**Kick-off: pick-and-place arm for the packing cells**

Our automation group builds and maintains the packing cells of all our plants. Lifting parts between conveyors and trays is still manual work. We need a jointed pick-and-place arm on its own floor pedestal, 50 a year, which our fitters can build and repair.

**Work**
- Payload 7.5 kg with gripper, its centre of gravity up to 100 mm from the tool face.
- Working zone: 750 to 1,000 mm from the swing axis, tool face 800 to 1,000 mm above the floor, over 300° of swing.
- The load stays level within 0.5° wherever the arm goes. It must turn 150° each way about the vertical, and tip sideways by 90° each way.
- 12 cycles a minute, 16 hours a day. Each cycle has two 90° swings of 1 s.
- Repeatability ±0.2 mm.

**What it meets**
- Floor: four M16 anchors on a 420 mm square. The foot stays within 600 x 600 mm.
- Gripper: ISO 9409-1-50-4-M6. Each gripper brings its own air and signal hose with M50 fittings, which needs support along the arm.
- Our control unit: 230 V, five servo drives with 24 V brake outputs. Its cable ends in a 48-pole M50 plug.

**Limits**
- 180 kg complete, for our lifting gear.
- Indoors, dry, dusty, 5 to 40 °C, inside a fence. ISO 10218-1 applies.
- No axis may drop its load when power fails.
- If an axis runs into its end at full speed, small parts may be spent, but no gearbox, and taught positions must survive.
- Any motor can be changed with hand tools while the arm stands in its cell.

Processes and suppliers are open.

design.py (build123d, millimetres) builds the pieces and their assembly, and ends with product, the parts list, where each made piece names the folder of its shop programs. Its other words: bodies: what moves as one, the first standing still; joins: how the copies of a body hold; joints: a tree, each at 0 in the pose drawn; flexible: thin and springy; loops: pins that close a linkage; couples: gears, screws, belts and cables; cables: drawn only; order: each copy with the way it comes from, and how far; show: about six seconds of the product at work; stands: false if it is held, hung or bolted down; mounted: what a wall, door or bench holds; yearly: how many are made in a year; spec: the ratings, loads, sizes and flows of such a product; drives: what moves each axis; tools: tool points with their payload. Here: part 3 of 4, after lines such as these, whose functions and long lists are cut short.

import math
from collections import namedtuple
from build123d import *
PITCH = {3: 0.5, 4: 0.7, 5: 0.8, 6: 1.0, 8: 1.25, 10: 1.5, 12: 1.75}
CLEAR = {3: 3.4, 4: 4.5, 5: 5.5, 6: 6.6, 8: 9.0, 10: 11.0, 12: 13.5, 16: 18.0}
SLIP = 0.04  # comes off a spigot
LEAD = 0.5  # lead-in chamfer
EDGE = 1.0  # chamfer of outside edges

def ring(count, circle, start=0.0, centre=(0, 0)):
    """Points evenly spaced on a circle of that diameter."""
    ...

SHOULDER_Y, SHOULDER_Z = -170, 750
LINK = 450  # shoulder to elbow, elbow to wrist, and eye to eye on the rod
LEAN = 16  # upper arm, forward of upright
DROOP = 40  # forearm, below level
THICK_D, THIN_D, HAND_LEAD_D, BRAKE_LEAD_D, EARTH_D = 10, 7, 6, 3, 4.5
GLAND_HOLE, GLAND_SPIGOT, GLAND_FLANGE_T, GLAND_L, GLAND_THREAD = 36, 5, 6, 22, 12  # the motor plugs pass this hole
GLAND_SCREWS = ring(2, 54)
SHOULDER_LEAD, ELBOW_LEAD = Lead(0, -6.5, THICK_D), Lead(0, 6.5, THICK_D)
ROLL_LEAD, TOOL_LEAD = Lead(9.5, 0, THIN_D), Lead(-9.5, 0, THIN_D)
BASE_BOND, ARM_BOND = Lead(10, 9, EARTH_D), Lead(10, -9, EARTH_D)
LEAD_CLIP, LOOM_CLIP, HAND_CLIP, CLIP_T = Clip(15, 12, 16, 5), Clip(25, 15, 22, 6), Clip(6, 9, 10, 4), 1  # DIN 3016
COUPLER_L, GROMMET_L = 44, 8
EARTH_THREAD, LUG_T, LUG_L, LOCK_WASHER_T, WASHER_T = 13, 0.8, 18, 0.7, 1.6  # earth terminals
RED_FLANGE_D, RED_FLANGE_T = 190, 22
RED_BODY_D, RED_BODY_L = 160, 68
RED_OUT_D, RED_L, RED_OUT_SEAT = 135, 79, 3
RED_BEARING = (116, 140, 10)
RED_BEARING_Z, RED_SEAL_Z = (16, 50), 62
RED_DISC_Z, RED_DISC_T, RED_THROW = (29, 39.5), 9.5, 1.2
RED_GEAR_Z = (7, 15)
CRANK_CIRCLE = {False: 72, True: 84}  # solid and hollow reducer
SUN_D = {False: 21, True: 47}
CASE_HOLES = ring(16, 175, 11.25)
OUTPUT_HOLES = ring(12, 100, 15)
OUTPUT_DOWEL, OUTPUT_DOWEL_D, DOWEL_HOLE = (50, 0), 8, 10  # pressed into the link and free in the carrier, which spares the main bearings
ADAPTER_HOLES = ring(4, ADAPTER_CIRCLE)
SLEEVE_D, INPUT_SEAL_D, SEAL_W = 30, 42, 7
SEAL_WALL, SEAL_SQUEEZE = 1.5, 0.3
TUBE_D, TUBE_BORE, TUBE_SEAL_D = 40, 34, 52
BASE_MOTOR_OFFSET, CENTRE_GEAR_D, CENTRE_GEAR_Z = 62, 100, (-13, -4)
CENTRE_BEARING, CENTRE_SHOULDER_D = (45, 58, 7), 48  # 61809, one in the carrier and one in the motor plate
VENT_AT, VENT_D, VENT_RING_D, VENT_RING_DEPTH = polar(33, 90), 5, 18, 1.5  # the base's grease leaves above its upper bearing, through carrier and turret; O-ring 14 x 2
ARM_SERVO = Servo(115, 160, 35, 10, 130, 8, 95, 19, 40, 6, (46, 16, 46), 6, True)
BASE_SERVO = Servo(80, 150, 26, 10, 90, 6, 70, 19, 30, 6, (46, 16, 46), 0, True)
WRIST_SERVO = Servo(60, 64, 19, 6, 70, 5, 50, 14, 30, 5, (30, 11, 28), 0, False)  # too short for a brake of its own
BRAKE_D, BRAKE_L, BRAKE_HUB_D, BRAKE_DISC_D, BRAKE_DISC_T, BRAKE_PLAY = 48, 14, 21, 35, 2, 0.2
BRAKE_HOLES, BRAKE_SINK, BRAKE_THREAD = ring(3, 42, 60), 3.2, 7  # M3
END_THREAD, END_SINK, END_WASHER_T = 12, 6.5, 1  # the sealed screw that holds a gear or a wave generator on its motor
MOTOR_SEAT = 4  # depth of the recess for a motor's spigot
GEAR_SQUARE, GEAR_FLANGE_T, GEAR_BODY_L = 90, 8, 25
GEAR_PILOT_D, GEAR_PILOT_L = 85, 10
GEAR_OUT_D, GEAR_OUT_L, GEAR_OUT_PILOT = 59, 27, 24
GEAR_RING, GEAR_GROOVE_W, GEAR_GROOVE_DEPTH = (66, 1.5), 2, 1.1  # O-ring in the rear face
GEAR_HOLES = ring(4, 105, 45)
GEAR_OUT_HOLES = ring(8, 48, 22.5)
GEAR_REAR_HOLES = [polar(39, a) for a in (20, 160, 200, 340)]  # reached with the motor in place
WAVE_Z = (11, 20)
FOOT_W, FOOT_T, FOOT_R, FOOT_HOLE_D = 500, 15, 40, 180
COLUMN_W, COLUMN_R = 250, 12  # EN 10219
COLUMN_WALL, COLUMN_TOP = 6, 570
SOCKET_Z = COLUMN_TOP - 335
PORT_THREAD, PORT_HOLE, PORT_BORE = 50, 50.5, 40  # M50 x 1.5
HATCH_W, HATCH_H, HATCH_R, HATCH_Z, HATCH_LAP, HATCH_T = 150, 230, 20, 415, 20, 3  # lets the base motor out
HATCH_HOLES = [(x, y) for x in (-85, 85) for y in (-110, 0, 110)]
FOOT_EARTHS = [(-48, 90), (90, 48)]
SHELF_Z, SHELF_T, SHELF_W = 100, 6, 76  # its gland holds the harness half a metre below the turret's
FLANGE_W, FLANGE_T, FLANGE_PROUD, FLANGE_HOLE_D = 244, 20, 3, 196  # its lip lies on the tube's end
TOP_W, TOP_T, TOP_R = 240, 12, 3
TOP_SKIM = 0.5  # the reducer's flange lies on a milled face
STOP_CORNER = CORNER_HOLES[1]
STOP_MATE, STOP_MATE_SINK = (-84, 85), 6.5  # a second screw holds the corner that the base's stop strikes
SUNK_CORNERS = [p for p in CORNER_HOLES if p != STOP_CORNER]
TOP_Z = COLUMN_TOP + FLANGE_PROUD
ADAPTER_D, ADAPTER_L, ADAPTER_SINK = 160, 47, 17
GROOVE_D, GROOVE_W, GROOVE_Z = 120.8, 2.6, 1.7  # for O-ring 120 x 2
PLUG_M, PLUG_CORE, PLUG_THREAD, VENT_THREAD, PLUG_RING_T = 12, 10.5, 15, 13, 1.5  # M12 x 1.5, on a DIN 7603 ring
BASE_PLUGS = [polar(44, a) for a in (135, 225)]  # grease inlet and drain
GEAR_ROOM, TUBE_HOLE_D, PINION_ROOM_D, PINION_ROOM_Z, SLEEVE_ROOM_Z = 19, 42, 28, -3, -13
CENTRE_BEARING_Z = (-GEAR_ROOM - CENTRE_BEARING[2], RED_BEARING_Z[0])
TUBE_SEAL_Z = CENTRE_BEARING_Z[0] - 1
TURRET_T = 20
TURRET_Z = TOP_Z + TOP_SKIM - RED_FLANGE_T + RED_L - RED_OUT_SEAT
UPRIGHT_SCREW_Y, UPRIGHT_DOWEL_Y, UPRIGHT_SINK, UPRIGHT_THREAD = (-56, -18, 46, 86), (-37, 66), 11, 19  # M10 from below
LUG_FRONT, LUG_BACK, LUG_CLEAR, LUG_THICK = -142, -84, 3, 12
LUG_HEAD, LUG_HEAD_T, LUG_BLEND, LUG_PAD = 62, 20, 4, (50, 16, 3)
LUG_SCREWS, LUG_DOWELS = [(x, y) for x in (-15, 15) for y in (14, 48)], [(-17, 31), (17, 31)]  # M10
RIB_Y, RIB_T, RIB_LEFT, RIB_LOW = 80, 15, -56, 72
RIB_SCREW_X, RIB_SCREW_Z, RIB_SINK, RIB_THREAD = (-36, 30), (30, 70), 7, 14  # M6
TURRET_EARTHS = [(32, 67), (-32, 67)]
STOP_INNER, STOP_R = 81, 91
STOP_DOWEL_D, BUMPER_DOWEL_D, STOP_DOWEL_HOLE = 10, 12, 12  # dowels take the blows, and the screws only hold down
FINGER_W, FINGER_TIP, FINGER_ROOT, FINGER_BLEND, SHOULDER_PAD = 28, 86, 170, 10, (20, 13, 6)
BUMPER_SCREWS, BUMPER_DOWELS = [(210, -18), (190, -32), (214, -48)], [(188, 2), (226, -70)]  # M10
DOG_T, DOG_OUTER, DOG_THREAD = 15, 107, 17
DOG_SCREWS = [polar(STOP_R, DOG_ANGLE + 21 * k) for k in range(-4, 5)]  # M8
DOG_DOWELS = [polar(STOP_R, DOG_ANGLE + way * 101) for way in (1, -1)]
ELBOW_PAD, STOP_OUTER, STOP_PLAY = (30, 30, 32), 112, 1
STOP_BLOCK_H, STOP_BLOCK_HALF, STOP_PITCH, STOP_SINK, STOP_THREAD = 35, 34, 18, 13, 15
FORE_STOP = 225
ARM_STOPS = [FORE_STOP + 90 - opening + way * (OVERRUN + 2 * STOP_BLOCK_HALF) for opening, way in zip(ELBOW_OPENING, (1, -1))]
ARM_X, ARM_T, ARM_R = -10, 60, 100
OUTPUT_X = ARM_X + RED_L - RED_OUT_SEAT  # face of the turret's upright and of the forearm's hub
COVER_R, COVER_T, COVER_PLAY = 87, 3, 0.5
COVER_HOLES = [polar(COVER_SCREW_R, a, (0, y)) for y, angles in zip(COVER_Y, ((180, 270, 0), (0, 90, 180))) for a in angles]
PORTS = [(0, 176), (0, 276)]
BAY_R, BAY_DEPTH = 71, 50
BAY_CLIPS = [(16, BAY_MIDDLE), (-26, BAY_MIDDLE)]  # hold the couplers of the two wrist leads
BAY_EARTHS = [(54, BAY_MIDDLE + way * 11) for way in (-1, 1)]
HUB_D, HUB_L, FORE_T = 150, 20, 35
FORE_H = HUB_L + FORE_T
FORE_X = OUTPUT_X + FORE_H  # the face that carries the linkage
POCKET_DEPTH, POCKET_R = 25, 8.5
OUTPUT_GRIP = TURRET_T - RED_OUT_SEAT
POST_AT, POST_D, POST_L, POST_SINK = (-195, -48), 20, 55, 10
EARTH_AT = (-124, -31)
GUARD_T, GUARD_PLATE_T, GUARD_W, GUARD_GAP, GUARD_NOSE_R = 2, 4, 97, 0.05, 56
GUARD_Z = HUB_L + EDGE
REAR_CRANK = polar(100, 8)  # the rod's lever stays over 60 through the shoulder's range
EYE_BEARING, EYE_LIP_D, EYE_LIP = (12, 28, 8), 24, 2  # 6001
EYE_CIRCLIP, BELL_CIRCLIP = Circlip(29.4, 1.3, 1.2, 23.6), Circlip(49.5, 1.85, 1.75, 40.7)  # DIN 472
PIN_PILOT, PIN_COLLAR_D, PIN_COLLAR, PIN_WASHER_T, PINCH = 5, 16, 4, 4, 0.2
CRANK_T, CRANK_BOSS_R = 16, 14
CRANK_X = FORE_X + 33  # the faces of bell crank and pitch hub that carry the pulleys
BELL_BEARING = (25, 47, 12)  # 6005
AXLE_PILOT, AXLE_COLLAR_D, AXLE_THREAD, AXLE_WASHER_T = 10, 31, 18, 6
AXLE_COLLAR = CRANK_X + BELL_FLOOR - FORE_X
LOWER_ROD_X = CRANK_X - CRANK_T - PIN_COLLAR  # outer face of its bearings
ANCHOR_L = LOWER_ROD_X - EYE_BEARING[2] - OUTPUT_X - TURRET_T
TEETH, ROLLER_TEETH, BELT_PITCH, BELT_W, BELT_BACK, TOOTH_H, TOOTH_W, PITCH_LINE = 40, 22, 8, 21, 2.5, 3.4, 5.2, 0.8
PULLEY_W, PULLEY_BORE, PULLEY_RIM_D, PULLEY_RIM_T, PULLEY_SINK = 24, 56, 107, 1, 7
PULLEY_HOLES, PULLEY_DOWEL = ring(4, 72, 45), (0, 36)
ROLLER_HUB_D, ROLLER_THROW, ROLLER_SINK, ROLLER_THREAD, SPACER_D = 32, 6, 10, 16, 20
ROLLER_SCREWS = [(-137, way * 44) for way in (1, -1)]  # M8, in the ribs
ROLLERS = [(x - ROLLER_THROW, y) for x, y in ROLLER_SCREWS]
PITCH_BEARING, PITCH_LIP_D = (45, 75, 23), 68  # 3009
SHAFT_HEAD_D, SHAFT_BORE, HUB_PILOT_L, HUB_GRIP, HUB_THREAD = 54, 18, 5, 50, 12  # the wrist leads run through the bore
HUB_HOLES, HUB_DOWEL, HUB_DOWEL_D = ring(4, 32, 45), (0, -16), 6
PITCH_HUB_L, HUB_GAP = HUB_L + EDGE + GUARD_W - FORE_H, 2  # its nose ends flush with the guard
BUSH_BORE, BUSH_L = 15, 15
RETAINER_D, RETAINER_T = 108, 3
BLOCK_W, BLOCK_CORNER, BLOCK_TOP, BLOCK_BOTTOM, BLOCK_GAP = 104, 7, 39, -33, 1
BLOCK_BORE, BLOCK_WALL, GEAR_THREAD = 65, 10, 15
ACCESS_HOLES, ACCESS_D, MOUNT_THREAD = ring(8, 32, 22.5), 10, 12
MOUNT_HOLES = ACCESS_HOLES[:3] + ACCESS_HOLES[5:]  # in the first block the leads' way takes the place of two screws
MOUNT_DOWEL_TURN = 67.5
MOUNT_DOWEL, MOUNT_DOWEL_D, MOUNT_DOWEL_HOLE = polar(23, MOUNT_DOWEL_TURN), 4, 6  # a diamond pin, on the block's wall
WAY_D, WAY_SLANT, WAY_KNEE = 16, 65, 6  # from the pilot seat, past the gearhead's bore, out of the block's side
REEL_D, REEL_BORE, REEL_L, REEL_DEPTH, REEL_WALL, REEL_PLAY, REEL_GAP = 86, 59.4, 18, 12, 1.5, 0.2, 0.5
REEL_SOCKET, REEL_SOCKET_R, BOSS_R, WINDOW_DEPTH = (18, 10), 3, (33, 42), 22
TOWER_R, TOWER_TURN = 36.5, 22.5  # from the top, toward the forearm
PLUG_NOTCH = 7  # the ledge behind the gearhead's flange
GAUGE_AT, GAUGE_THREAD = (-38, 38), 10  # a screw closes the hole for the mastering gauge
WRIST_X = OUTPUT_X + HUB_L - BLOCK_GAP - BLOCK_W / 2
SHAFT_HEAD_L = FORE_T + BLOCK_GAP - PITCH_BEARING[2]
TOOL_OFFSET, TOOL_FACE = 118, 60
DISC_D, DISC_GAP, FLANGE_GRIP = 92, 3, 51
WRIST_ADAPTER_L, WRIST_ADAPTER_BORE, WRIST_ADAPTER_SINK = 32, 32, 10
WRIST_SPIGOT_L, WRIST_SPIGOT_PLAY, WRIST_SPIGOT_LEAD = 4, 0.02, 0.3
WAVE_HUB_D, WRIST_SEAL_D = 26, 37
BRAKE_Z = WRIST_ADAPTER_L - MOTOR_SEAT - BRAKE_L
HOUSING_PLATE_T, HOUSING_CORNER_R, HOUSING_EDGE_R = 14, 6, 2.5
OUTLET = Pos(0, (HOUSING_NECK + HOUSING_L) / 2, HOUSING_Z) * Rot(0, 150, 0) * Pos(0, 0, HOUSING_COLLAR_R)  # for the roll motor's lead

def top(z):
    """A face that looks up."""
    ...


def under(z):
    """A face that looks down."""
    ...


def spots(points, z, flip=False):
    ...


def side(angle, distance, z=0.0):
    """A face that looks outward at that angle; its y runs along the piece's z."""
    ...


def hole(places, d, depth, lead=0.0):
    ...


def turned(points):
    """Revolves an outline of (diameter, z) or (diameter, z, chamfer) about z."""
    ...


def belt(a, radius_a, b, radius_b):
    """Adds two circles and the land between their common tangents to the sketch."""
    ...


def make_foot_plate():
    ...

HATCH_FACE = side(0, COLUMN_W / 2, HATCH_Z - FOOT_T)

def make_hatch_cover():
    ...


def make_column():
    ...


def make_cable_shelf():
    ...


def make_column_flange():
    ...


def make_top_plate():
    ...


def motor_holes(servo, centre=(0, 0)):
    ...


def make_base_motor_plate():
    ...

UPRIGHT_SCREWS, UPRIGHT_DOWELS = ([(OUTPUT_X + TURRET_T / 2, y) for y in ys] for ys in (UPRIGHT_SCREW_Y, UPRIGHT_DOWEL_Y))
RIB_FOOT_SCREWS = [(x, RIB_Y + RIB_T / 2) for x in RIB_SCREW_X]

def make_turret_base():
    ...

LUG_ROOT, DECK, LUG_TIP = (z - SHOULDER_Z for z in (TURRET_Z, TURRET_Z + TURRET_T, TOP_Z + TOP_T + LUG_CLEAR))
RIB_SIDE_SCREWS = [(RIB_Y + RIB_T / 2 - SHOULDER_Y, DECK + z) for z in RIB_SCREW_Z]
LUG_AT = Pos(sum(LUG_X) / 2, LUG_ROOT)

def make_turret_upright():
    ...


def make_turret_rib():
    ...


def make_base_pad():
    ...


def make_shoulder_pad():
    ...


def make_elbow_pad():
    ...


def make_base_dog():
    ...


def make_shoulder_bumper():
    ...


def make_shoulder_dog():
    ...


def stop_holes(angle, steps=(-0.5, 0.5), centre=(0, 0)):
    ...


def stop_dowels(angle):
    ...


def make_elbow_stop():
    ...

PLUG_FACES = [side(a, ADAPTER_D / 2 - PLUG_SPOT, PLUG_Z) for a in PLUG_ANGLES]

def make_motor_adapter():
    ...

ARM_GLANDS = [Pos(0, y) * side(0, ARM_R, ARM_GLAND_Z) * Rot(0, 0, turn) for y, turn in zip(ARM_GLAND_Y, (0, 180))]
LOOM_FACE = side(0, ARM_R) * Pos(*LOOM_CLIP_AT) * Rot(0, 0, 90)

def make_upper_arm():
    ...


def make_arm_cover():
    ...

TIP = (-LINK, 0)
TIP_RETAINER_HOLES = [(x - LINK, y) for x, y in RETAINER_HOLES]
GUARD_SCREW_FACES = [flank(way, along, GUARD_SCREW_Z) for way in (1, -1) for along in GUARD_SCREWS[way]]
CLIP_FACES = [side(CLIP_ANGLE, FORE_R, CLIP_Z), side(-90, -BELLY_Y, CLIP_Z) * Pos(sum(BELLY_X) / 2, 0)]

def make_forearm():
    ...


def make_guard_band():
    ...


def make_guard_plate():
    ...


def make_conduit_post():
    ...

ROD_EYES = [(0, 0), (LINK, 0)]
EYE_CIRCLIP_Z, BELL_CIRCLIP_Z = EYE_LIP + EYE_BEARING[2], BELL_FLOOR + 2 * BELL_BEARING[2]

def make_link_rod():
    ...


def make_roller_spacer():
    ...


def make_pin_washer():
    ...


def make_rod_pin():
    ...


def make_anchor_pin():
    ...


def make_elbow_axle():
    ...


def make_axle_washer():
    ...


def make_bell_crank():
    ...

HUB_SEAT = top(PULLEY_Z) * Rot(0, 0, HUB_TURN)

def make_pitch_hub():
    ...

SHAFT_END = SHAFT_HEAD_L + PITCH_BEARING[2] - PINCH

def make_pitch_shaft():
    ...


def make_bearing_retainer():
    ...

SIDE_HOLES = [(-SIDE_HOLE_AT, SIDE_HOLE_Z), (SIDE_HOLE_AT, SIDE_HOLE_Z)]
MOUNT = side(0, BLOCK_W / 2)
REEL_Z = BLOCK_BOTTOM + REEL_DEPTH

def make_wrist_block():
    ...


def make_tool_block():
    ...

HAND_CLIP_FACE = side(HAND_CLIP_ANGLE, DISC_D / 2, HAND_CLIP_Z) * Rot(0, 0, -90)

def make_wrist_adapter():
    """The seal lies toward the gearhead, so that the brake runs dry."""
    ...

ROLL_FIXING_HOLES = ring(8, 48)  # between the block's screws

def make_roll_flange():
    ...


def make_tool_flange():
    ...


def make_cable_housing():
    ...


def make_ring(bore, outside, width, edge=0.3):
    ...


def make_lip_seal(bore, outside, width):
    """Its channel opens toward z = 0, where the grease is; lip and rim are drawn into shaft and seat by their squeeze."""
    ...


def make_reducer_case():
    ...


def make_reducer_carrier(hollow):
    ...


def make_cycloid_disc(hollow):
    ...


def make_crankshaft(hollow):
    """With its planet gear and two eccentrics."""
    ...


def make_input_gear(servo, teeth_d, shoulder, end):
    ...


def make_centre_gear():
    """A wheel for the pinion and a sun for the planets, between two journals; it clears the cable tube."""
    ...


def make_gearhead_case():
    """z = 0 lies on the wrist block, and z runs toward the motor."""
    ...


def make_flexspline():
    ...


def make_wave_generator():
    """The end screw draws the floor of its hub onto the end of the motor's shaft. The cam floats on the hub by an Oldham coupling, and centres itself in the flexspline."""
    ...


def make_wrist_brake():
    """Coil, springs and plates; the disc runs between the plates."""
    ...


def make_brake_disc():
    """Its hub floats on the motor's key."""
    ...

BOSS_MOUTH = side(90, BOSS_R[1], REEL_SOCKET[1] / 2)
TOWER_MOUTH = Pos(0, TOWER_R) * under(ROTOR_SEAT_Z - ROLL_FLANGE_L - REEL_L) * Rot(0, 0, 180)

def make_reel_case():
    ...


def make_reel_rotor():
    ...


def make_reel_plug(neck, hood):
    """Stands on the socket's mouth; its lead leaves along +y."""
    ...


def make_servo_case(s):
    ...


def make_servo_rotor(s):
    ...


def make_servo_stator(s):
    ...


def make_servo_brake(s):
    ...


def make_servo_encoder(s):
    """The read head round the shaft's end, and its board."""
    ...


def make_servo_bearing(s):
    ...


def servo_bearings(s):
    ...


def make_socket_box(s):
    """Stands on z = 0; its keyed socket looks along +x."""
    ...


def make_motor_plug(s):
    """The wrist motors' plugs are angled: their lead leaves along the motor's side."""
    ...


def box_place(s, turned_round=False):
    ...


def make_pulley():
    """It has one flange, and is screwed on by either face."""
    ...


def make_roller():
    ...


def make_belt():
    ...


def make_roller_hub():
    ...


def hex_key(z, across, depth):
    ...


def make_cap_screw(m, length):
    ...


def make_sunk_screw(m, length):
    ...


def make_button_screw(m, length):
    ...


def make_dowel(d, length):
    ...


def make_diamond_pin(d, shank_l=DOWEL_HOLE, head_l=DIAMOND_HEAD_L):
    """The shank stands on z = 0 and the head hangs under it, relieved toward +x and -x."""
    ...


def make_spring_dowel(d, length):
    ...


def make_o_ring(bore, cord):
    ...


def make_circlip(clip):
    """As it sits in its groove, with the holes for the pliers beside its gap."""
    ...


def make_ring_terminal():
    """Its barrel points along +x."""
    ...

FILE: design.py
def make_grommet(seat, leads=()):
    """Drawn into its seat by its squeeze."""
    with BuildPart() as p:
        turned([(0, 0), (seat + 2 * SEAL_SQUEEZE, 0, LEAD), (seat + 2 * SEAL_SQUEEZE, GROMMET_L, LEAD), (0, GROMMET_L)])
        if leads:
            hole(spots(leads, GROMMET_L), THIN_D, GROMMET_L)
    return p.part


def make_hub_bush():
    with BuildPart() as p:
        turned([(BUSH_BORE, -BUSH_L, LEAD), (SHAFT_BORE + SLIP, -BUSH_L, LEAD), (SHAFT_BORE + SLIP, 0), (SHAFT_BORE + 2, 0), (SHAFT_BORE + 2, 2), (BUSH_BORE, 2, EDGE)])
    return p.part


def make_coupler():
    """Plug and socket, mated; the lead runs along x."""
    with BuildPart() as p:
        Cylinder(LEAD_CLIP.bore / 2, COUPLER_L, rotation=(0, 90, 0))
        chamfer(p.edges().filter_by(GeomType.CIRCLE), 2)
    return p.part


def make_grease_plug():
    with BuildPart() as p:
        turned([(0, -12), (PLUG_M, -12, 0.8), (PLUG_M, 0), (17, 0), (17, 4, LEAD), (0, 4)])
        hex_key(4, 6, 7)
    return p.part


def hexagon(across, height):
    with BuildSketch() as nut:
        RegularPolygon(across / 2, 6, major_radius=False)
        Circle(0.56 * across, mode=Mode.INTERSECT)
    extrude(nut.sketch, height)


def make_conduit_port(socket=False):
    """As the base socket it is closed by its contact insert."""
    with BuildPart() as p:
        hexagon(64, 9)
        turned([(0, -16), (PORT_THREAD, -16, 1), (PORT_THREAD, 9), (58, 9), (58, 16), (62, 16), (62, 58, 2), (0, 58)])
        hole([top(58)], 48, 40, EDGE)
        if socket:
            hole(spots(ring(20, 38) + ring(15, 28) + ring(9, 18) + ring(4, 8), 18), 2, 8)
        else:
            hole([top(18)], PORT_BORE, 34)
    return p.part


def make_lock_nut():
    with BuildPart() as p:
        hexagon(60, 8)
        hole([top(8)], PORT_THREAD, 8)
    return p.part


def make_gland():
    """Its halves close round the leads, so that these go in with their plugs on; a hole that has no lead takes a bung."""
    with BuildPart() as p:
        with BuildSketch():
            for screw_at in GLAND_SCREWS:
                belt((0, 0), GLAND_HOLE / 2 + 4, screw_at, 6)
        extrude(amount=GLAND_FLANGE_T)
        turned([(0, -GLAND_SPIGOT), (GLAND_HOLE - 1, -GLAND_SPIGOT, LEAD), (GLAND_HOLE - 1, 0), (GLAND_HOLE + 4, 0), (GLAND_HOLE + 4, GLAND_L, 2), (0, GLAND_L)])
        hole(spots(GLAND_SCREWS, GLAND_FLANGE_T), CLEAR[5], GLAND_FLANGE_T)
        for u, v, d in (SHOULDER_LEAD, ELBOW_LEAD, ROLL_LEAD, TOOL_LEAD, BASE_BOND, ARM_BOND):
            hole(spots([(u, v)], GLAND_L), d, GLAND_L + GLAND_SPIGOT)
    return p.part


def eye(clip):
    """The middle of a clip's loop."""
    return Pos(0, clip.reach, clip.bore / 2 + CLIP_T)


def make_cable_clip(clip):
    """Its foot lies on z = 0, round the screw at the origin; the cables run along x."""
    centre = (clip.reach, clip.bore / 2 + CLIP_T)
    with BuildPart() as p:
        with BuildSketch(Plane.YZ):
            with Locations(centre):
                Circle(clip.bore / 2 + CLIP_T)
            Polygon((-clip.width / 2, 0), (clip.reach + 3, 0), (clip.reach + 3, CLIP_T), (-clip.width / 2, CLIP_T), align=None)
            with Locations(centre):
                Circle(clip.bore / 2, mode=Mode.SUBTRACT)
        extrude(amount=clip.width / 2, both=True)
        hole([top(CLIP_T)], CLEAR[clip.screw], CLIP_T)
    return p.part


def bearing_rings(bore, outside, width):
    split = bore + 0.32 * (outside - bore)
    return make_ring(bore, split, width), make_ring(split + 0.1, outside, width)


# ================================================================ where things stand
# Frames in the arm's plane: x to the rear, y up, z along the joint axes.
SHOULDER = Location(Plane((0, SHOULDER_Y, SHOULDER_Z), (0, 1, 0), (1, 0, 0)))
UPPER = SHOULDER * Rot(0, 0, LEAN)
ELBOW = UPPER * Pos(0, LINK) * Rot(0, 0, -LEAN)
FORE = ELBOW * Rot(0, 0, DROOP)
WRIST = FORE * Pos(*TIP) * Rot(0, 0, -DROOP)
ARM, FOREARM = UPPER * top(ARM_X), FORE * top(OUTPUT_X)

BASE_DRIVE = top(TOP_Z + TOP_SKIM - RED_FLANGE_T)
BASE_INPUT = BASE_DRIVE * Pos(BASE_MOTOR_OFFSET, 0)
BASE_MOTOR = BASE_INPUT * top(-ADAPTER_L)
ARM_DRIVES = [ARM, ARM * Pos(0, LINK) * Rot(0, 0, 180)]
ARM_OUTPUTS = [SHOULDER * top(ARM_X), FORE * top(ARM_X)]
ARM_MOTORS = [d * top(-ADAPTER_L) for d in ARM_DRIVES]
ARM_BOXES = [m * box_place(ARM_SERVO, k == 1) for k, m in enumerate(ARM_MOTORS)]
BASE_BOX = BASE_MOTOR * box_place(BASE_SERVO, True)

WRIST_AT = (WRIST * top(WRIST_X)).position
BLOCKS = [Location(Plane(WRIST_AT, (1, 0, 0), (0, 1, 0))), Location(Plane(WRIST_AT - Vector(0, TOOL_OFFSET, 0), (0, 1, 0), (0, 0, 1)))]
GEARHEADS = [b * top(BLOCK_TOP) for b in BLOCKS]
WRIST_ADAPTERS = [g * top(GEAR_BODY_L) for g in GEARHEADS]
WRIST_MOTORS = [a * top(WRIST_ADAPTER_L) * Rot(0, 180, 0) for a in WRIST_ADAPTERS]
WRIST_BOXES = [m * box_place(WRIST_SERVO, True) for m in WRIST_MOTORS]
FLANGES = [g * under(-GEAR_OUT_L) for g in GEARHEADS]
HOUSING = Pos(WRIST_AT) * top(BLOCK_W / 2)
PITCH_SHAFT = WRIST * top(WRIST_X + BLOCK_W / 2)

ROD_PIN = ELBOW * Pos(*REAR_CRANK) * under(CRANK_X - CRANK_T)
ANCHOR = SHOULDER * Pos(*REAR_CRANK, OUTPUT_X + TURRET_T)
EYES = [ANCHOR * top(ANCHOR_L), ROD_PIN * top(PIN_COLLAR)]
ROD = SHOULDER * Pos(*REAR_CRANK) * Rot(0, 0, 90 + LEAN) * under(LOWER_ROD_X + EYE_LIP)
BELL_SEATS = [ELBOW * top(FORE_X + AXLE_COLLAR + k * BELL_BEARING[2]) for k in (0, 1)]
AXLE_END = FORE * top(FORE_X + AXLE_COLLAR + 2 * BELL_BEARING[2])
PITCH_HUB = WRIST * top(FORE_X)
PULLEYS = [ELBOW * top(CRANK_X), PITCH_HUB * HUB_SEAT]
ROLLER_PLACES = [FORE * at for at in spots(ROLLERS, CRANK_X)]

DECK_Z = TURRET_Z + TURRET_T

UPRIGHT = SHOULDER * top(OUTPUT_X)
BASE_DOG = UPRIGHT * LUG_AT * top(TURRET_T)
LUG_PADS = [BASE_DOG * Pos(0, LUG_TIP - LUG_ROOT + LUG_PAD[1] / 2) * face for face in (under(0), top(LUG_THICK))]
BUMPER = UPRIGHT * top(-DOG_T)
SHOULDER_PADS = [BUMPER * Pos(FINGER_TIP + SHOULDER_PAD[0] / 2, way * FINGER_W / 2, DOG_T / 2) * Rot(-way * 90, 0, 0) for way in (1, -1)]
STOP_BLOCKS = [*[ARM * Pos(0, LINK, ARM_T) * Rot(0, 0, angle) for angle in ARM_STOPS], FOREARM * Rot(0, 0, FORE_STOP) * under(HUB_L)]
ELBOW_PADS = [STOP_BLOCKS[2] * Rot(0, 0, way * STOP_BLOCK_HALF) * Pos((STOP_INNER + STOP_OUTER) / 2 - STOP_PLAY, -way * ELBOW_PAD[2] / 2, STOP_BLOCK_H / 2) * Rot(-way * 90, 0, 0) for way in (1, -1)]

SOCKET = side(180, COLUMN_W / 2, SOCKET_Z)
GLANDS = [top(SHELF_Z), top(DECK_Z), *[ARM * g for g in ARM_GLANDS]]
GUARD_FACES = [FOREARM * f * top(GUARD_GAP + GUARD_T) for f in GUARD_SCREW_FACES]
CLIPS = [*[FOREARM * f * Rot(0, 0, 180) for f in CLIP_FACES], GUARD_FACES[2]]
COUPLER_CLIPS = [ARM * at * Rot(0, 0, -90) for at in spots(BAY_CLIPS, BAY_DEPTH, True)]
LOOM = ARM * LOOM_FACE
POST = FOREARM * Pos(*POST_AT) * under(HUB_L + POCKET_DEPTH)
HATCH = top(FOOT_T) * HATCH_FACE
EARTHS = [*[at * Rot(0, 0, turn) for at, turn in zip(spots(FOOT_EARTHS, FOOT_T) + spots(TURRET_EARTHS, DECK_Z), (-110, 180, 180, 180))],
          *[ARM * at * Rot(0, 0, turn) for at, turn in zip(spots(BAY_EARTHS, BAY_DEPTH, True), (90, -90))], FOREARM * Pos(*EARTH_AT) * Rot(0, 0, -110) * under(HUB_L)]
GREASE_PORTS = [BASE_DRIVE * at for at in spots(BASE_PLUGS, -ADAPTER_L, True)] + [d * at for d in ARM_DRIVES for at in PLUG_FACES] + spots([VENT_AT], DECK_Z)
GEAR_SEATS = [BASE_INPUT * top(PINION_ROOM_Z - 1 - END_SINK), *[d * top(RED_GEAR_Z[1] - END_SINK) for d in ARM_DRIVES], *[g * under(WAVE_Z[0] + END_SINK) for g in GEARHEADS]]
GROMMET = HOUSING * OUTLET * top(-GROMMET_L)
REEL_CASE = BLOCKS[0] * top(REEL_Z) * Rot(0, 0, 180)
REEL_ROTOR = REEL_CASE * Rot(0, 0, TOWER_TURN)
REEL_PLUGS = [REEL_CASE * BOSS_MOUTH, REEL_ROTOR * TOWER_MOUTH]
REEL_HOODS = [(BLOCK_W / 2 - BOSS_R[1] + REEL_GAP, THIN_D + 3), (0, PLUG_NOTCH - REEL_PLAY)]  # each plug's neck and hood
BRAKES = [a * top(BRAKE_Z) for a in WRIST_ADAPTERS]
HAND_CLIP_AT = WRIST_ADAPTERS[1] * HAND_CLIP_FACE
SHAFT_GROMMET, SHAFT_LEADS = PITCH_SHAFT * top(SHAFT_END - GROMMET_L), ring(2, THIN_D + 1)

if __name__ == "__main__":
    case, main_bearing, lip_seal = make_reducer_case(), make_ring(*RED_BEARING), make_lip_seal(*RED_BEARING[:2], RED_BODY_L - RED_SEAL_Z)
    carrier, disc, crank = ({h: make(h) for h in (False, True)} for make in (make_reducer_carrier, make_cycloid_disc, make_crankshaft))
    disc_places = [Pos(RED_THROW, 0, RED_DISC_Z[0]), Pos(-RED_THROW, 0, RED_DISC_Z[1])]
    sun_gear, input_seal, o_ring = make_input_gear(ARM_SERVO, SUN_D[False], 0, RED_GEAR_Z[1]), make_lip_seal(SLEEVE_D, INPUT_SEAL_D, SEAL_W), make_o_ring(120, 2)
    servo_makers = (make_servo_case, make_servo_stator, make_servo_rotor, make_servo_brake, make_servo_encoder, make_servo_bearing, make_socket_box, make_motor_plug)
    Motor = namedtuple("Motor", "case stator rotor brake encoder bearing box plug")
    base_motor, arm_motor, wrist_motor = (Motor(*(make(s) if s.braked or make is not make_servo_brake else None for make in servo_makers)) for s in (BASE_SERVO, ARM_SERVO, WRIST_SERVO))
    adapter, wrist_adapter, stop_block, wrist_brake, brake_disc = make_motor_adapter(), make_wrist_adapter(), make_elbow_stop(), make_wrist_brake(), make_brake_disc()
    base_pad, shoulder_pad, elbow_pad = make_base_pad(), make_shoulder_pad(), make_elbow_pad()
    diamond_pin, small_diamond_pin, motor_washer = make_diamond_pin(OUTPUT_DOWEL_D), make_diamond_pin(HUB_DOWEL_D), make_ring(8.4, 16, WASHER_T, 0.1)
    stop_dowel, bumper_dowel = make_spring_dowel(STOP_DOWEL_D, 2 * STOP_DOWEL_HOLE), make_spring_dowel(BUMPER_DOWEL_D, TURRET_T + DOG_T)
    pulley, spacer, roller_hub, roller = make_pulley(), make_roller_spacer(), make_roller_hub(), make_roller()
    gearhead, flexspline, generator, cross_roller = make_gearhead_case(), make_flexspline(), make_wave_generator(), make_ring(GEAR_OUT_D, 79, GEAR_PILOT_L)
    eye_inner, eye_outer = bearing_rings(*EYE_BEARING)
    bell_inner, bell_outer = bearing_rings(*BELL_BEARING)
    pitch_inner, pitch_outer = bearing_rings(*PITCH_BEARING)
    centre_inner, centre_outer = bearing_rings(*CENTRE_BEARING)
    cap_lengths = {3: (16,), 4: (20,), 5: (8, 16, 20, 25, 30, 60), 6: (12, 20, 25, 30, 35, 40, 60), 8: (20, 25, 30, 35, 55, 60), 10: (25, 30, 35), 12: (30,)}
    cap = {(m, length): make_cap_screw(m, length) for m, lengths in cap_lengths.items() for length in lengths}
    sunk = {size: make_sunk_screw(*size) for size in ((6, 30), (6, 70), (8, 30), (8, 80), (12, 30))}
    button = {size: make_button_screw(*size) for size in ((4, 6), (5, 8), (5, 10), (5, 12), (6, 12))}
    plug_ring, gear_washer, earth_washer, terminal = make_ring(PLUG_M + 0.2, 16, PLUG_RING_T, 0.1), make_ring(5.2, 9, END_WASHER_T, 0.1), make_ring(6.4, 18, WASHER_T), make_ring_terminal()
    lock_washer, eye_circlip, block_dowel = make_ring(6.4, 11, LOCK_WASHER_T, 0.1), make_circlip(EYE_CIRCLIP), make_diamond_pin(MOUNT_DOWEL_D, MOUNT_DOWEL_HOLE, MOUNT_DOWEL_HOLE)
    wrist_seal, wrist_o_ring = make_lip_seal(WAVE_HUB_D, WRIST_SEAL_D, SEAL_W), make_o_ring(*GEAR_RING)
    port, lock_nut, gland, clip, grease_plug = make_conduit_port(), make_lock_nut(), make_gland(), make_cable_clip(LEAD_CLIP), make_grease_plug()
    dowel, washer = make_dowel(OUTPUT_DOWEL_D, 2 * DOWEL_HOLE), make_pin_washer()
    coupler, port_bung = make_coupler(), make_grommet(PORT_BORE)
    base_case = BASE_DRIVE * Rot(0, 0, 45)

    assembly = Compound(children=[
        Pos(0, 0, 0) * make_foot_plate(),  # Foot plate-1
        top(FOOT_T) * make_column(),  # Column-1
        top(SHELF_Z - SHELF_T) * make_cable_shelf(),  # Cable shelf-1
        top(TOP_Z - FLANGE_T) * make_column_flange(),  # Column flange-1
        top(TOP_Z) * make_top_plate(),  # Top plate-1
        *[at * sunk[12, 30] for at in spots(SUNK_CORNERS, TOP_Z + TOP_T)],  # Corner screw
        Pos(*STOP_CORNER, TOP_Z + TOP_T) * cap[12, 30],  # Stop screw-1
        Pos(*STOP_MATE, TOP_Z + TOP_T - STOP_MATE_SINK) * cap[8, 20],  # Top plate screw-1
        HATCH * make_hatch_cover(),  # Hatch cover-1
        *[HATCH * at * button[5, 8] for at in spots(HATCH_HOLES, HATCH_T)],  # Hatch screw
        SOCKET * make_conduit_port(socket=True),  # Base socket-1
        SOCKET * under(-COLUMN_WALL) * lock_nut,  # Lock nut-1
        base_case * case,  # Base reducer case-1
        *[BASE_DRIVE * top(z) * main_bearing for z in RED_BEARING_Z],  # Base reducer bearing
        BASE_DRIVE * top(RED_SEAL_Z) * lip_seal,  # Base reducer seal-1
        BASE_DRIVE * carrier[True],  # Base reducer carrier-1
        *[BASE_DRIVE * at * disc[True] for at in disc_places],  # Base reducer disc
        *[BASE_DRIVE * Pos(*at) * crank[True] for at in ring(3, CRANK_CIRCLE[True])],  # Base reducer crankshaft
        BASE_DRIVE * make_centre_gear(),  # Base centre gear-1
        *[BASE_DRIVE * top(z) * centre_inner for z in CENTRE_BEARING_Z],  # Centre bearing inner
        *[BASE_DRIVE * top(z) * centre_outer for z in CENTRE_BEARING_Z],  # Centre bearing outer
        BASE_INPUT * make_input_gear(BASE_SERVO, 2 * BASE_MOTOR_OFFSET - CENTRE_GEAR_D - 0.6, SLEEVE_ROOM_Z - 1, PINION_ROOM_Z - 1),  # Base pinion-1
        *[BASE_DRIVE * at * cap[6, 30] for at in spots(CASE_HOLES, 0, True)],  # Base case screw
        BASE_DRIVE * make_base_motor_plate(),  # Base motor plate-1
        BASE_DRIVE * under(TUBE_SEAL_Z) * make_lip_seal(TUBE_D, TUBE_SEAL_D, SEAL_W),  # Tube seal-1
        *[d * under(MOTOR_SEAT + SEAL_W - ADAPTER_L) * input_seal for d in (BASE_INPUT, *ARM_DRIVES)],  # Input seal
        *[d * top(GROOVE_Z + GROOVE_W / 2) * o_ring for d in (BASE_DRIVE, *ARM_DRIVES)],  # O-ring
        *[d * at * cap[6, 40] for d in (base_case, *ARM_DRIVES) for at in spots(ADAPTER_HOLES, ADAPTER_SINK - ADAPTER_L, True)],  # Adapter screw
        BASE_MOTOR * base_motor.case,  # Base motor case-1
        BASE_MOTOR * base_motor.stator,  # Base motor stator-1
        BASE_MOTOR * base_motor.rotor,  # Base motor rotor-1
        BASE_MOTOR * base_motor.brake,  # Base motor brake-1
        BASE_MOTOR * base_motor.encoder,  # Base motor encoder-1
        *[BASE_MOTOR * at * base_motor.bearing for at in servo_bearings(BASE_SERVO)],  # Base motor bearing
        BASE_BOX * base_motor.box,  # Base motor socket-1
        *[at * arm_motor.plug for at in (BASE_BOX, *ARM_BOXES)],  # Motor plug
        *[BASE_MOTOR * at * cap[6, 20] for at in spots(motor_holes(BASE_SERVO), -BASE_SERVO.flange, True)],  # Base motor screw
        top(TURRET_Z) * make_turret_base(),  # Turret base-1
        Pos(*VENT_AT, TURRET_Z + RED_OUT_SEAT + VENT_RING_DEPTH / 2) * make_o_ring(14, 2),  # Vent O-ring-1
        UPRIGHT * make_turret_upright(),  # Turret upright-1
        Pos(*UPRIGHT_DOWELS[0], DECK_Z - DOWEL_HOLE) * dowel,  # Upright dowel-1
        Pos(*UPRIGHT_DOWELS[1], DECK_Z) * Rot(0, 0, 90) * diamond_pin,  # Upright diamond pin-1
        *[at * cap[10, 25] for at in spots(UPRIGHT_SCREWS, TURRET_Z + UPRIGHT_SINK, True)],  # Upright screw
        Pos(0, RIB_Y + RIB_T, DECK_Z) * Rot(90, 0, 0) * make_turret_rib(),  # Turret rib-1
        *[at * cap[6, 25] for at in spots(RIB_FOOT_SCREWS, TURRET_Z + RIB_SINK, True)],  # Rib foot screw
        *[UPRIGHT * at * cap[6, 30] for at in spots(RIB_SIDE_SCREWS, TURRET_T)],  # Rib side screw
        BASE_DOG * make_base_dog(),  # Base dog-1
        BASE_DOG * Pos(*LUG_DOWELS[0], -DOWEL_HOLE) * dowel,  # Base dog dowel-1
        BASE_DOG * Pos(*LUG_DOWELS[1]) * under(0) * diamond_pin,  # Base dog diamond pin-1
        *[BASE_DOG * at * cap[10, 35] for at in spots(LUG_SCREWS, LUG_HEAD_T)],  # Base dog screw
        *[at * base_pad for at in LUG_PADS],  # Base pad
        BUMPER * make_shoulder_bumper(),  # Shoulder bumper-1
        *[at * shoulder_pad for at in SHOULDER_PADS],  # Shoulder pad
        *[UPRIGHT * at * cap[10, 30] for at in spots(BUMPER_SCREWS, TURRET_T)],  # Bumper screw
        *[UPRIGHT * at * bumper_dowel for at in spots(BUMPER_DOWELS, -DOG_T)],  # Bumper dowel
        *[d * at * cap[8, 30] for d in (BASE_DRIVE, *ARM_OUTPUTS) for at in spots(OUTPUT_HOLES, RED_L + OUTPUT_GRIP)],  # Output screw
        *[d * Pos(*OUTPUT_DOWEL, RED_L) * diamond_pin for d in (BASE_DRIVE, *ARM_OUTPUTS)],  # Output dowel
        *[at * gland for at in GLANDS],  # Cable gland
        *[g * at * cap[5, 16] for g in GLANDS for at in spots(GLAND_SCREWS, GLAND_FLANGE_T)],  # Gland screw
        ARM * make_upper_arm(),  # Upper arm-1
        ARM * top(ARM_T) * make_shoulder_dog(),  # Shoulder dog-1
        *[ARM * at * sunk[8, 30] for at in spots(DOG_SCREWS, ARM_T + DOG_T)],  # Dog screw
        *[ARM * at * stop_dowel for at in spots(DOG_DOWELS, ARM_T - STOP_DOWEL_HOLE)],  # Dog dowel
        *[at * stop_block for at in STOP_BLOCKS],  # Elbow stop
        *[b * at * cap[8, 35] for b in STOP_BLOCKS for at in spots(stop_holes(0), STOP_BLOCK_H - STOP_SINK)],  # Elbow stop screw
        *[b * at * stop_dowel for b in STOP_BLOCKS for at in spots(stop_dowels(0), -STOP_DOWEL_HOLE)],  # Elbow stop dowel
        *[at * elbow_pad for at in ELBOW_PADS],  # Elbow pad
        LOOM * make_cable_clip(LOOM_CLIP),  # Loom clip-1
        LOOM * top(CLIP_T) * button[6, 12],  # Loom screw-1
        *[at * eye(LEAD_CLIP) * coupler for at in COUPLER_CLIPS],  # Lead coupler
        *[at * top(CLIP_T) * button[5, 10] for at in COUPLER_CLIPS],  # Coupler screw
        ARM * make_arm_cover(),  # Arm cover-1
        *[ARM * at * button[5, 12] for at in spots(COVER_HOLES, 0, True)],  # Cover screw
        *[ARM * at * port for at in spots(PORTS, 0, True)],  # Conduit port
        *[ARM * at * port_bung for at in spots(PORTS, 0)],  # Port bung
        *[ARM * at * lock_nut for at in spots(PORTS, COVER_T)],  # Lock nut
        *[d * case for d in ARM_DRIVES],  # Reducer case
        *[d * top(z) * main_bearing for d in ARM_DRIVES for z in RED_BEARING_Z],  # Reducer bearing
        *[d * top(RED_SEAL_Z) * lip_seal for d in ARM_DRIVES],  # Reducer seal
        *[d * carrier[False] for d in ARM_OUTPUTS],  # Reducer carrier
        *[d * at * disc[False] for d in ARM_OUTPUTS for at in disc_places],  # Reducer disc
        *[d * Pos(*at) * crank[False] for d in ARM_OUTPUTS for at in ring(3, CRANK_CIRCLE[False])],  # Reducer crankshaft
        *[d * sun_gear for d in ARM_DRIVES],  # Reducer input gear
        *[at * gear_washer for at in GEAR_SEATS],  # Gear seal washer
        *[at * top(END_WASHER_T) * cap[5, 25] for at in GEAR_SEATS[1:3]],  # Input gear screw
        *[at * top(END_WASHER_T) * cap[5, 20] for at in GEAR_SEATS[3:]],  # Wave generator screw
        GEAR_SEATS[0] * top(END_WASHER_T) * cap[5, 16],  # Pinion screw-1
        *[d * at * cap[6, 35] for d in ARM_DRIVES for at in spots(CASE_HOLES, 0, True)],  # Case screw
        *[d * adapter for d in ARM_DRIVES],  # Motor adapter
        *[at * plug_ring for at in GREASE_PORTS],  # Plug ring
        *[at * top(PLUG_RING_T) * grease_plug for at in GREASE_PORTS],  # Grease plug
        *[m * arm_motor.case for m in ARM_MOTORS],  # Arm motor case
        *[m * arm_motor.stator for m in ARM_MOTORS],  # Arm motor stator
        *[m * arm_motor.rotor for m in ARM_MOTORS],  # Arm motor rotor
        *[m * arm_motor.brake for m in ARM_MOTORS],  # Arm motor brake
        *[m * arm_motor.encoder for m in ARM_MOTORS],  # Arm motor encoder
        *[m * at * arm_motor.bearing for m in ARM_MOTORS for at in servo_bearings(ARM_SERVO)],  # Arm motor bearing
        *[at * arm_motor.box for at in ARM_BOXES],  # Arm motor socket
        *[m * at * motor_washer for m in ARM_MOTORS for at in spots(motor_holes(ARM_SERVO), -ARM_SERVO.flange, True)],  # Arm motor washer
        *[m * at * cap[8, 25] for m in ARM_MOTORS for at in spots(motor_holes(ARM_SERVO), -ARM_SERVO.flange - WASHER_T, True)],  # Arm motor screw
        FOREARM * make_forearm(),  # Forearm-1
        POST * make_conduit_post(),  # Conduit post-1
        POST * top(POST_L - POST_SINK) * cap[8, 55],  # Post screw-1
        *[at * lock_washer for at in EARTHS],  # Earth lock washer
        *[at * top(LOCK_WASHER_T) * terminal for at in EARTHS],  # Earth terminal
        *[at * top(LOCK_WASHER_T + LUG_T) * earth_washer for at in EARTHS],  # Earth washer
        *[at * top(LUG_T + WASHER_T + LOCK_WASHER_T) * cap[6, 12] for at in EARTHS],  # Earth screw
        FOREARM * make_guard_band(),  # Guard band-1
        FOREARM * top(GUARD_Z + GUARD_W - GUARD_PLATE_T) * make_guard_plate(),  # Guard plate-1
        *[at * clip for at in CLIPS + COUPLER_CLIPS],  # Cable clip
        *[at * button[5, 10] for at in (*GUARD_FACES[:2], GUARD_FACES[3], *[c * top(CLIP_T) for c in CLIPS])],  # Guard screw
        FORE * top(FORE_X) * make_elbow_axle(),  # Elbow axle-1
        AXLE_END * make_axle_washer(),  # Axle washer-1
        AXLE_END * top(AXLE_WASHER_T) * sunk[8, 80],  # Axle screw-1
        *[at * bell_inner for at in BELL_SEATS],  # Bell bearing inner
        *[at * bell_outer for at in BELL_SEATS],  # Bell bearing outer
        ELBOW * top(CRANK_X) * make_bell_crank(),  # Bell crank-1
        ELBOW * top(CRANK_X + BELL_CIRCLIP_Z) * make_circlip(BELL_CIRCLIP),  # Bell circlip-1
        ANCHOR * make_anchor_pin(),  # Anchor pin-1
        ROD_PIN * make_rod_pin(),  # Rod pin-1
        ROD * make_link_rod(),  # Link rod-1
        *[at * eye_inner for at in EYES],  # Eye bearing inner
        *[at * eye_outer for at in EYES],  # Eye bearing outer
        *[ROD * at * eye_circlip for at in spots(ROD_EYES, EYE_CIRCLIP_Z)],  # Eye circlip
        *[at * top(EYE_BEARING[2]) * washer for at in EYES],  # Pin washer
        EYES[0] * top(EYE_BEARING[2] + PIN_WASHER_T) * sunk[6, 70],  # Anchor screw-1
        EYES[1] * top(EYE_BEARING[2] + PIN_WASHER_T) * sunk[6, 30],  # Pin screw-1
        PITCH_SHAFT * make_pitch_shaft(),  # Pitch shaft-1
        PITCH_SHAFT * top(SHAFT_HEAD_L) * pitch_inner,  # Pitch bearing inner-1
        PITCH_SHAFT * top(SHAFT_HEAD_L) * pitch_outer,  # Pitch bearing outer-1
        FOREARM * Pos(*TIP, FORE_H) * make_bearing_retainer(),  # Bearing retainer-1
        *[FOREARM * at * button[5, 12] for at in spots(TIP_RETAINER_HOLES, FORE_H + RETAINER_T)],  # Retainer screw
        PITCH_HUB * make_pitch_hub(),  # Pitch hub-1
        PITCH_SHAFT * Pos(*HUB_DOWEL) * Rot(0, 0, 90) * under(SHAFT_END) * small_diamond_pin,  # Hub dowel-1
        *[PITCH_HUB * at * cap[6, 60] for at in spots(HUB_HOLES, HUB_GRIP)],  # Hub screw
        PITCH_HUB * top(PITCH_HUB_L) * make_hub_bush(),  # Hub bush-1
        SHAFT_GROMMET * make_grommet(SHAFT_BORE, SHAFT_LEADS),  # Shaft grommet-1
        *[at * pulley for at in (PULLEYS[0], PULLEYS[1] * top(PULLEY_W) * Rot(0, 180, 0))],  # Pulley
        *[at * Pos(*PULLEY_DOWEL) * Rot(0, 0, 90) * under(0) * small_diamond_pin for at in PULLEYS],  # Pulley dowel
        *[p * at * cap[6, 30] for p in PULLEYS for at in spots(PULLEY_HOLES, PULLEY_W - PULLEY_SINK)],  # Pulley screw
        FORE * top(CRANK_X + (PULLEY_W - BELT_W) / 2) * make_belt(),  # Belt-1
        *[FORE * at * spacer for at in spots(ROLLER_SCREWS, FORE_X)],  # Roller spacer
        *[at * roller_hub for at in ROLLER_PLACES],  # Roller hub
        *[at * top(LEAD) * roller for at in ROLLER_PLACES],  # Tension roller
        *[FORE * at * cap[8, 60] for at in spots(ROLLER_SCREWS, CRANK_X + PULLEY_W - ROLLER_SINK)],  # Roller screw
        BLOCKS[0] * make_wrist_block(),  # Wrist block-1
        BLOCKS[1] * make_tool_block(),  # Tool block-1
        *[b * MOUNT * at * cap[5, 20] for b, holes in zip(BLOCKS, (MOUNT_HOLES, ACCESS_HOLES)) for at in spots(holes, -BLOCK_WALL, True)],  # Block screw
        *[b * MOUNT * Pos(*MOUNT_DOWEL) * Rot(0, 0, MOUNT_DOWEL_TURN) * block_dowel for b in BLOCKS],  # Block dowel
        *[b * at * cap[5, 8] for b in BLOCKS for at in spots([GAUGE_AT], BLOCK_BOTTOM, True)],  # Gauge screw
        *[g * gearhead for g in GEARHEADS],  # Gearhead case
        *[g * top(2 - GEAR_PILOT_L) * cross_roller for g in GEARHEADS],  # Gearhead bearing
        *[g * Rot(0, 0, turn) * flexspline for g, turn in zip(GEARHEADS, (22.5, 0))],  # Flexspline
        *[g * Rot(0, 0, 180) * generator for g in GEARHEADS],  # Wave generator
        *[g * at * cap[8, 20] for g in GEARHEADS for at in spots(GEAR_HOLES, GEAR_FLANGE_T)],  # Gearhead screw
        *[a * wrist_adapter for a in WRIST_ADAPTERS],  # Wrist adapter
        *[a * at * cap[5, 30] for a in WRIST_ADAPTERS for at in spots(GEAR_REAR_HOLES, WRIST_ADAPTER_L - WRIST_ADAPTER_SINK)],  # Wrist adapter screw
        *[a * top(-WRIST_SPIGOT_L) * wrist_seal for a in WRIST_ADAPTERS],  # Wrist seal
        *[a * top(-GEAR_GROOVE_DEPTH / 2) * wrist_o_ring for a in WRIST_ADAPTERS],  # Wrist O-ring
        *[at * wrist_brake for at in BRAKES],  # Wrist brake

        *[at * Rot(0, 0, 180) * brake_disc for at in BRAKES],  # Wrist brake disc
        *[b * at * cap[3, 16] for b in BRAKES for at in spots(BRAKE_HOLES, BRAKE_L - BRAKE_SINK)],  # Wrist brake screw
        *[m * wrist_motor.case for m in WRIST_MOTORS],  # Wrist motor case
        *[m * wrist_motor.stator for m in WRIST_MOTORS],  # Wrist motor stator
        *[m * wrist_motor.rotor for m in WRIST_MOTORS],  # Wrist motor rotor
        *[m * wrist_motor.encoder for m in WRIST_MOTORS],  # Wrist motor encoder
        *[m * at * wrist_motor.bearing for m in WRIST_MOTORS for at in servo_bearings(WRIST_SERVO)],  # Wrist motor bearing
        *[at * wrist_motor.box for at in WRIST_BOXES],  # Wrist motor socket
        *[at * wrist_motor.plug for at in WRIST_BOXES],  # Wrist motor plug
        *[m * at * cap[5, 16] for m in WRIST_MOTORS for at in spots(motor_holes(WRIST_SERVO), -WRIST_SERVO.flange, True)],  # Wrist motor screw
        FLANGES[0] * make_roll_flange(),  # Roll flange-1
        FLANGES[1] * make_tool_flange(),  # Tool flange-1
        *[f * at * cap[5, 60] for f, holes in zip(FLANGES, (ROLL_FIXING_HOLES, GEAR_OUT_HOLES)) for at in spots(holes, FLANGE_GRIP)],  # Flange screw
        HOUSING * make_cable_housing(),  # Cable housing-1
        GROMMET * make_grommet(WAY_D, [(0, 0)]),  # Lead grommet-1
        REEL_CASE * make_reel_case(),  # Clock spring case-1
        REEL_ROTOR * make_reel_rotor(),  # Clock spring rotor-1
        REEL_PLUGS[0] * make_reel_plug(*REEL_HOODS[0]),  # Clock spring plug-1
        REEL_PLUGS[1] * make_reel_plug(*REEL_HOODS[1]),  # Hand plug-1
        HAND_CLIP_AT * make_cable_clip(HAND_CLIP),  # Hand clip-1
        HAND_CLIP_AT * top(CLIP_T) * button[4, 6],  # Hand clip screw-1
        *[HOUSING * at * cap[4, 20] for at in spots(SIDE_HOLES, HOUSING_PLATE_T)],  # Housing screw
    ])


# ================================================================ the product
def n(name, first=1, last=None):
    """The copies of a piece from first to last."""
    return [f"{name}-{k}" for k in range(first, (last or first) + 1)]


def nth(name, k, each=1):
    """The k-th set, from 0, of so many copies."""
    return n(name, k * each + 1, (k + 1) * each)


def at(place, x=0.0, y=0.0, z=0.0):
    return [round(v, 3) for v in (place * Pos(x, y, z)).position]


def way(place, x=0.0, y=0.0, z=1.0):
    return [round(v, 5) for v in ((place * Pos(x, y, z)).position - place.position).normalized()]


def made(material, finish):
    return {"material": material, "finish": finish}


def bought(name, finish, material, grams, threads=()):
    return {"bought": name, "finish": finish, "material": material, "grams": grams, **({"threads": list(threads)} if threads else {})}


def threads(points, m, start, end, pitch=None, male=False):
    return [{"male": male, "d": m, "pitch": pitch or PITCH[m], "from": [x, y, start], "to": [x, y, end]} for x, y in points]


def screw(size, finish="zinc steel"):
    return {"bought": size, "finish": finish}


def servo_pieces(name, servo, unit, grams):
    parts = (("case", "#1c1c1e paint", "aluminium", 0.27), ("stator", "copper", "steel", 0.36), ("rotor", "steel", "steel", 0.2), ("brake", "blackened steel", "steel", 0.11),
             ("encoder", "green plastic", "FR4", 0.015), ("bearing", "steel", "steel", 0.015), ("socket", "#1c1c1e paint", "aluminium", 0.015))
    tapped_parts = {"rotor": threads([(0, 0)], 5, servo.shaft_l, servo.shaft_l - END_THREAD)}
    parts = [part for part in parts if servo.braked or part[0] != "brake"]
    whole = sum(part[3] for part in parts)
    return {f"{name} motor {part}": bought(unit, finish, material, round(grams * share / whole), tapped_parts.get(part, ())) for part, finish, material, share in parts}


def reducer_pieces(name, unit):
    return {f"{name} case": bought(unit, "steel", "steel", 3700, threads(ADAPTER_HOLES, 6, 0, 13)),
            f"{name} carrier": bought(unit, "steel", "steel", 2900, threads(OUTPUT_HOLES, 8, RED_L, RED_L - 16)),
            f"{name} bearing": bought(unit, "steel", "bearing steel", 330), f"{name} seal": bought(unit, "black rubber", "rubber NBR", 40),
            f"{name} disc": bought(unit, "blackened steel", "bearing steel", 550), f"{name} crankshaft": bought(unit, "steel", "steel", 200)}


def motor_fixed(name, k):
    return [c for part in ("case", "stator", "encoder", "socket") + ("brake",) * (name != "Wrist") for c in nth(f"{name} motor {part}", k)] + nth(f"{name} motor bearing", k, 2)


def reducer_fixed(name, k):
    return nth(f"{name} case", k) + nth(f"{name} bearing", k, 2) + nth(f"{name} seal", k)


def reducer_output(name, k):
    return nth(f"{name} carrier", k) + nth(f"{name} disc", k, 2) + nth(f"{name} crankshaft", k, 3)


BLOCK_COPIES = ("Wrist block-1", "Tool block-1")
BLOCK_SCREWS = (n("Block screw", 1, len(MOUNT_HOLES)), n("Block screw", len(MOUNT_HOLES) + 1, len(MOUNT_HOLES + ACCESS_HOLES)))


def wrist_fixed(k):
    return ([BLOCK_COPIES[k]] + BLOCK_SCREWS[k] + nth("Gauge screw", k) + nth("Gearhead case", k) + nth("Gearhead bearing", k) + nth("Gearhead screw", k, 4) + nth("Wrist adapter", k)
            + nth("Wrist adapter screw", k, 4) + motor_fixed("Wrist", k) + nth("Wrist motor screw", k, 4) + nth("Wrist motor plug", k) + nth("Wrist seal", k) + nth("Wrist O-ring", k)
            + nth("Wrist brake", k) + nth("Wrist brake screw", k, 3))


def put(copies, source=None, travel=60):
    return {"put": [copies] if isinstance(copies, str) else copies, **({"from": source, "travel": travel} if source else {})}


EARTH_STACK = ("Earth lock washer", "Earth terminal", "Earth washer", "Earth screw")


def greased(*ports):
    return [put(f"{name}-{j + 1}", way(GREASE_PORTS[j]), 30) for j in ports for name in ("Plug ring", "Grease plug")]


def earthed(*points):
    return [put(nth(name, k), way(EARTHS[k]), 30) for k in points for name in EARTH_STACK]


def earth_points(*points):
    return [f"{name}-{k + 1}" for k in points for name in EARTH_STACK]


def glanded(k):
    return [put(nth("Cable gland", k), way(GLANDS[k]), 30), put(nth("Gland screw", k, 2), way(GLANDS[k]), 30)]


def padded(holder, pad, places, travel=20):
    return [put(holder), *[put(nth(pad, k), way(place), travel) for k, place in enumerate(places)]]


def bearing(name, k):
    return [f"{name} bearing inner-{k}", f"{name} bearing outer-{k}"]


RIGHT, LEFT, FRONT, REAR, ABOVE, BELOW = [1, 0, 0], [-1, 0, 0], [0, -1, 0], [0, 1, 0], [0, 0, 1], [0, 0, -1]


def arm_drive_steps(k):
    group, motor = (f"{('shoulder', 'elbow')[k]} {part}" for part in ("adapter", "motor"))
    return [put(reducer_fixed("Reducer", k) + reducer_output("Reducer", k), LEFT, 120), put(nth("Case screw", k, 16), LEFT),
            {"group": group, "steps": [put(nth("Motor adapter", k)), put(f"Input seal-{k + 2}", LEFT, 30), put(f"O-ring-{k + 2}", RIGHT, 20), *greased(2 * k + 2, 2 * k + 3)]},
            put("@" + group, LEFT, 80), put(nth("Adapter screw", k + 1, 4), LEFT, 70),
            {"group": motor, "steps": [put(motor_fixed("Arm", k) + nth("Arm motor rotor", k)), put(nth("Reducer input gear", k), RIGHT, 50),
                                       put(f"Gear seal washer-{k + 2}", RIGHT, 20), put(nth("Input gear screw", k), RIGHT, 40)]},
            put("@" + motor, LEFT, 80), put(nth("Arm motor washer", k, 4), LEFT, 190), put(nth("Arm motor screw", k, 4), LEFT, 190), put(f"Motor plug-{k + 2}", way(ARM_BOXES[k], 1, 0, 0), 40)]


def wrist_steps(k):
    motor, output, access = way(BLOCKS[k]), way(BLOCKS[k], z=-1), way(BLOCKS[k], -1, 0, 0)
    adapter, unit = (f"{('roll', 'tool')[k]} {part}" for part in ("adapter", "motor"))
    pinned = {"group": "roll flange", "steps": [put("Roll flange-1"), put("Block dowel-2", output, 20)]}
    flange = ([put(["Clock spring case-1", "Clock spring rotor-1"], output, 30), pinned, put("@roll flange", output, 70)], [put("Tool flange-1", output, 70)])[k]
    return [put(BLOCK_COPIES[k], access, 30), put(BLOCK_SCREWS[k], access, 130), put(nth("Gauge screw", k), output, 20),
            put([c for part in ("Gearhead case", "Gearhead bearing", "Flexspline") for c in nth(part, k)], motor, 50), put(nth("Gearhead screw", k, 4), motor, 50),
            *flange, put(nth("Flange screw", k, 8), output, 100), put(nth("Wrist O-ring", k), motor, 20),
            {"group": unit, "steps": [
                put(motor_fixed("Wrist", k) + nth("Wrist motor rotor", k)),
                {"group": adapter, "steps": [put(nth("Wrist adapter", k)), put(nth("Wrist seal", k), output, 20),
                                             put(nth("Wrist brake", k) + nth("Wrist brake disc", k), motor, 30), put(nth("Wrist brake screw", k, 3), motor, 30)]},
                put("@" + adapter, output, 45), put(nth("Wrist motor screw", k, 4), motor, 85),
                put(nth("Wave generator", k), output, 50), put(f"Gear seal washer-{k + 4}", output, 20), put(nth("Wave generator screw", k), output, 35)]},
            put("@" + unit, motor, 50), put(nth("Wrist adapter screw", k, 4), motor, 110), put(nth("Wrist motor plug", k), way(WRIST_BOXES[k], 1, 0, 0), 12)]


def hinge(name, on, moves, place, axis, span=None):
    return {"name": name, "type": "hinge", "on": on, "moves": moves, "at": place, "axis": axis, **({"range": list(span)} if span else {})}


def geared(joint, rotor, ratio, pair):
    return {"follows": rotor, "drive": joint, "ratio": ratio, "between": pair, "unit": True}


def drive(joint, name, k, rated, peak, speed):
    return {"joint": joint, "by": [f"{name} motor stator-{k}", f"{name} motor rotor-{k}"], "rated": rated, "peak": peak, "speed": speed, "brake": True}


def through(body, frame, *points):
    """Points (x, y, z, and the cable's direction) in a frame."""
    return [[body, at(frame, *p[:3]), way(frame, *p[3:])] for p in points]


WORLD = Location()
PACKED = 0.76  # how closely the leads lie in the loom, against their places in a gland
REEL_TURNS, RIBBON_T = 9, 0.5


def loom(body, frame, lead, *stations, packed=PACKED):
    """Stations of the loom's middle: place, heading, and the way that a gland's v has turned to."""
    planes = [Plane(place, Vector(v).cross(Vector(heading)), heading) for place, heading, v in stations]
    return [p for plane in planes for p in through(body, frame * Location(plane), (packed * lead.u, packed * lead.v, 0, 0, 0, 1))]


def gripped(body, k, lead, toward=1):
    """Out of a gland (1), or into it (-1)."""
    return through(body, GLANDS[k], *[(lead.u, toward * lead.v, z, 0, 0, toward) for z in (-GLAND_SPIGOT, GLAND_L)[::toward]])


def from_the_socket(lead):
    return loom("pedestal", WORLD, lead, ((16 - COLUMN_W / 2, 0, SOCKET_Z), RIGHT, REAR), ((-68, 0, SOCKET_Z - 48), BELOW, REAR), packed=1)


def up_the_column(lead):
    """From the shelf's gland through the hollow reducer to the turret's; here the leads twist."""
    return gripped("pedestal", 0, lead) + gripped("turret", 1, lead)
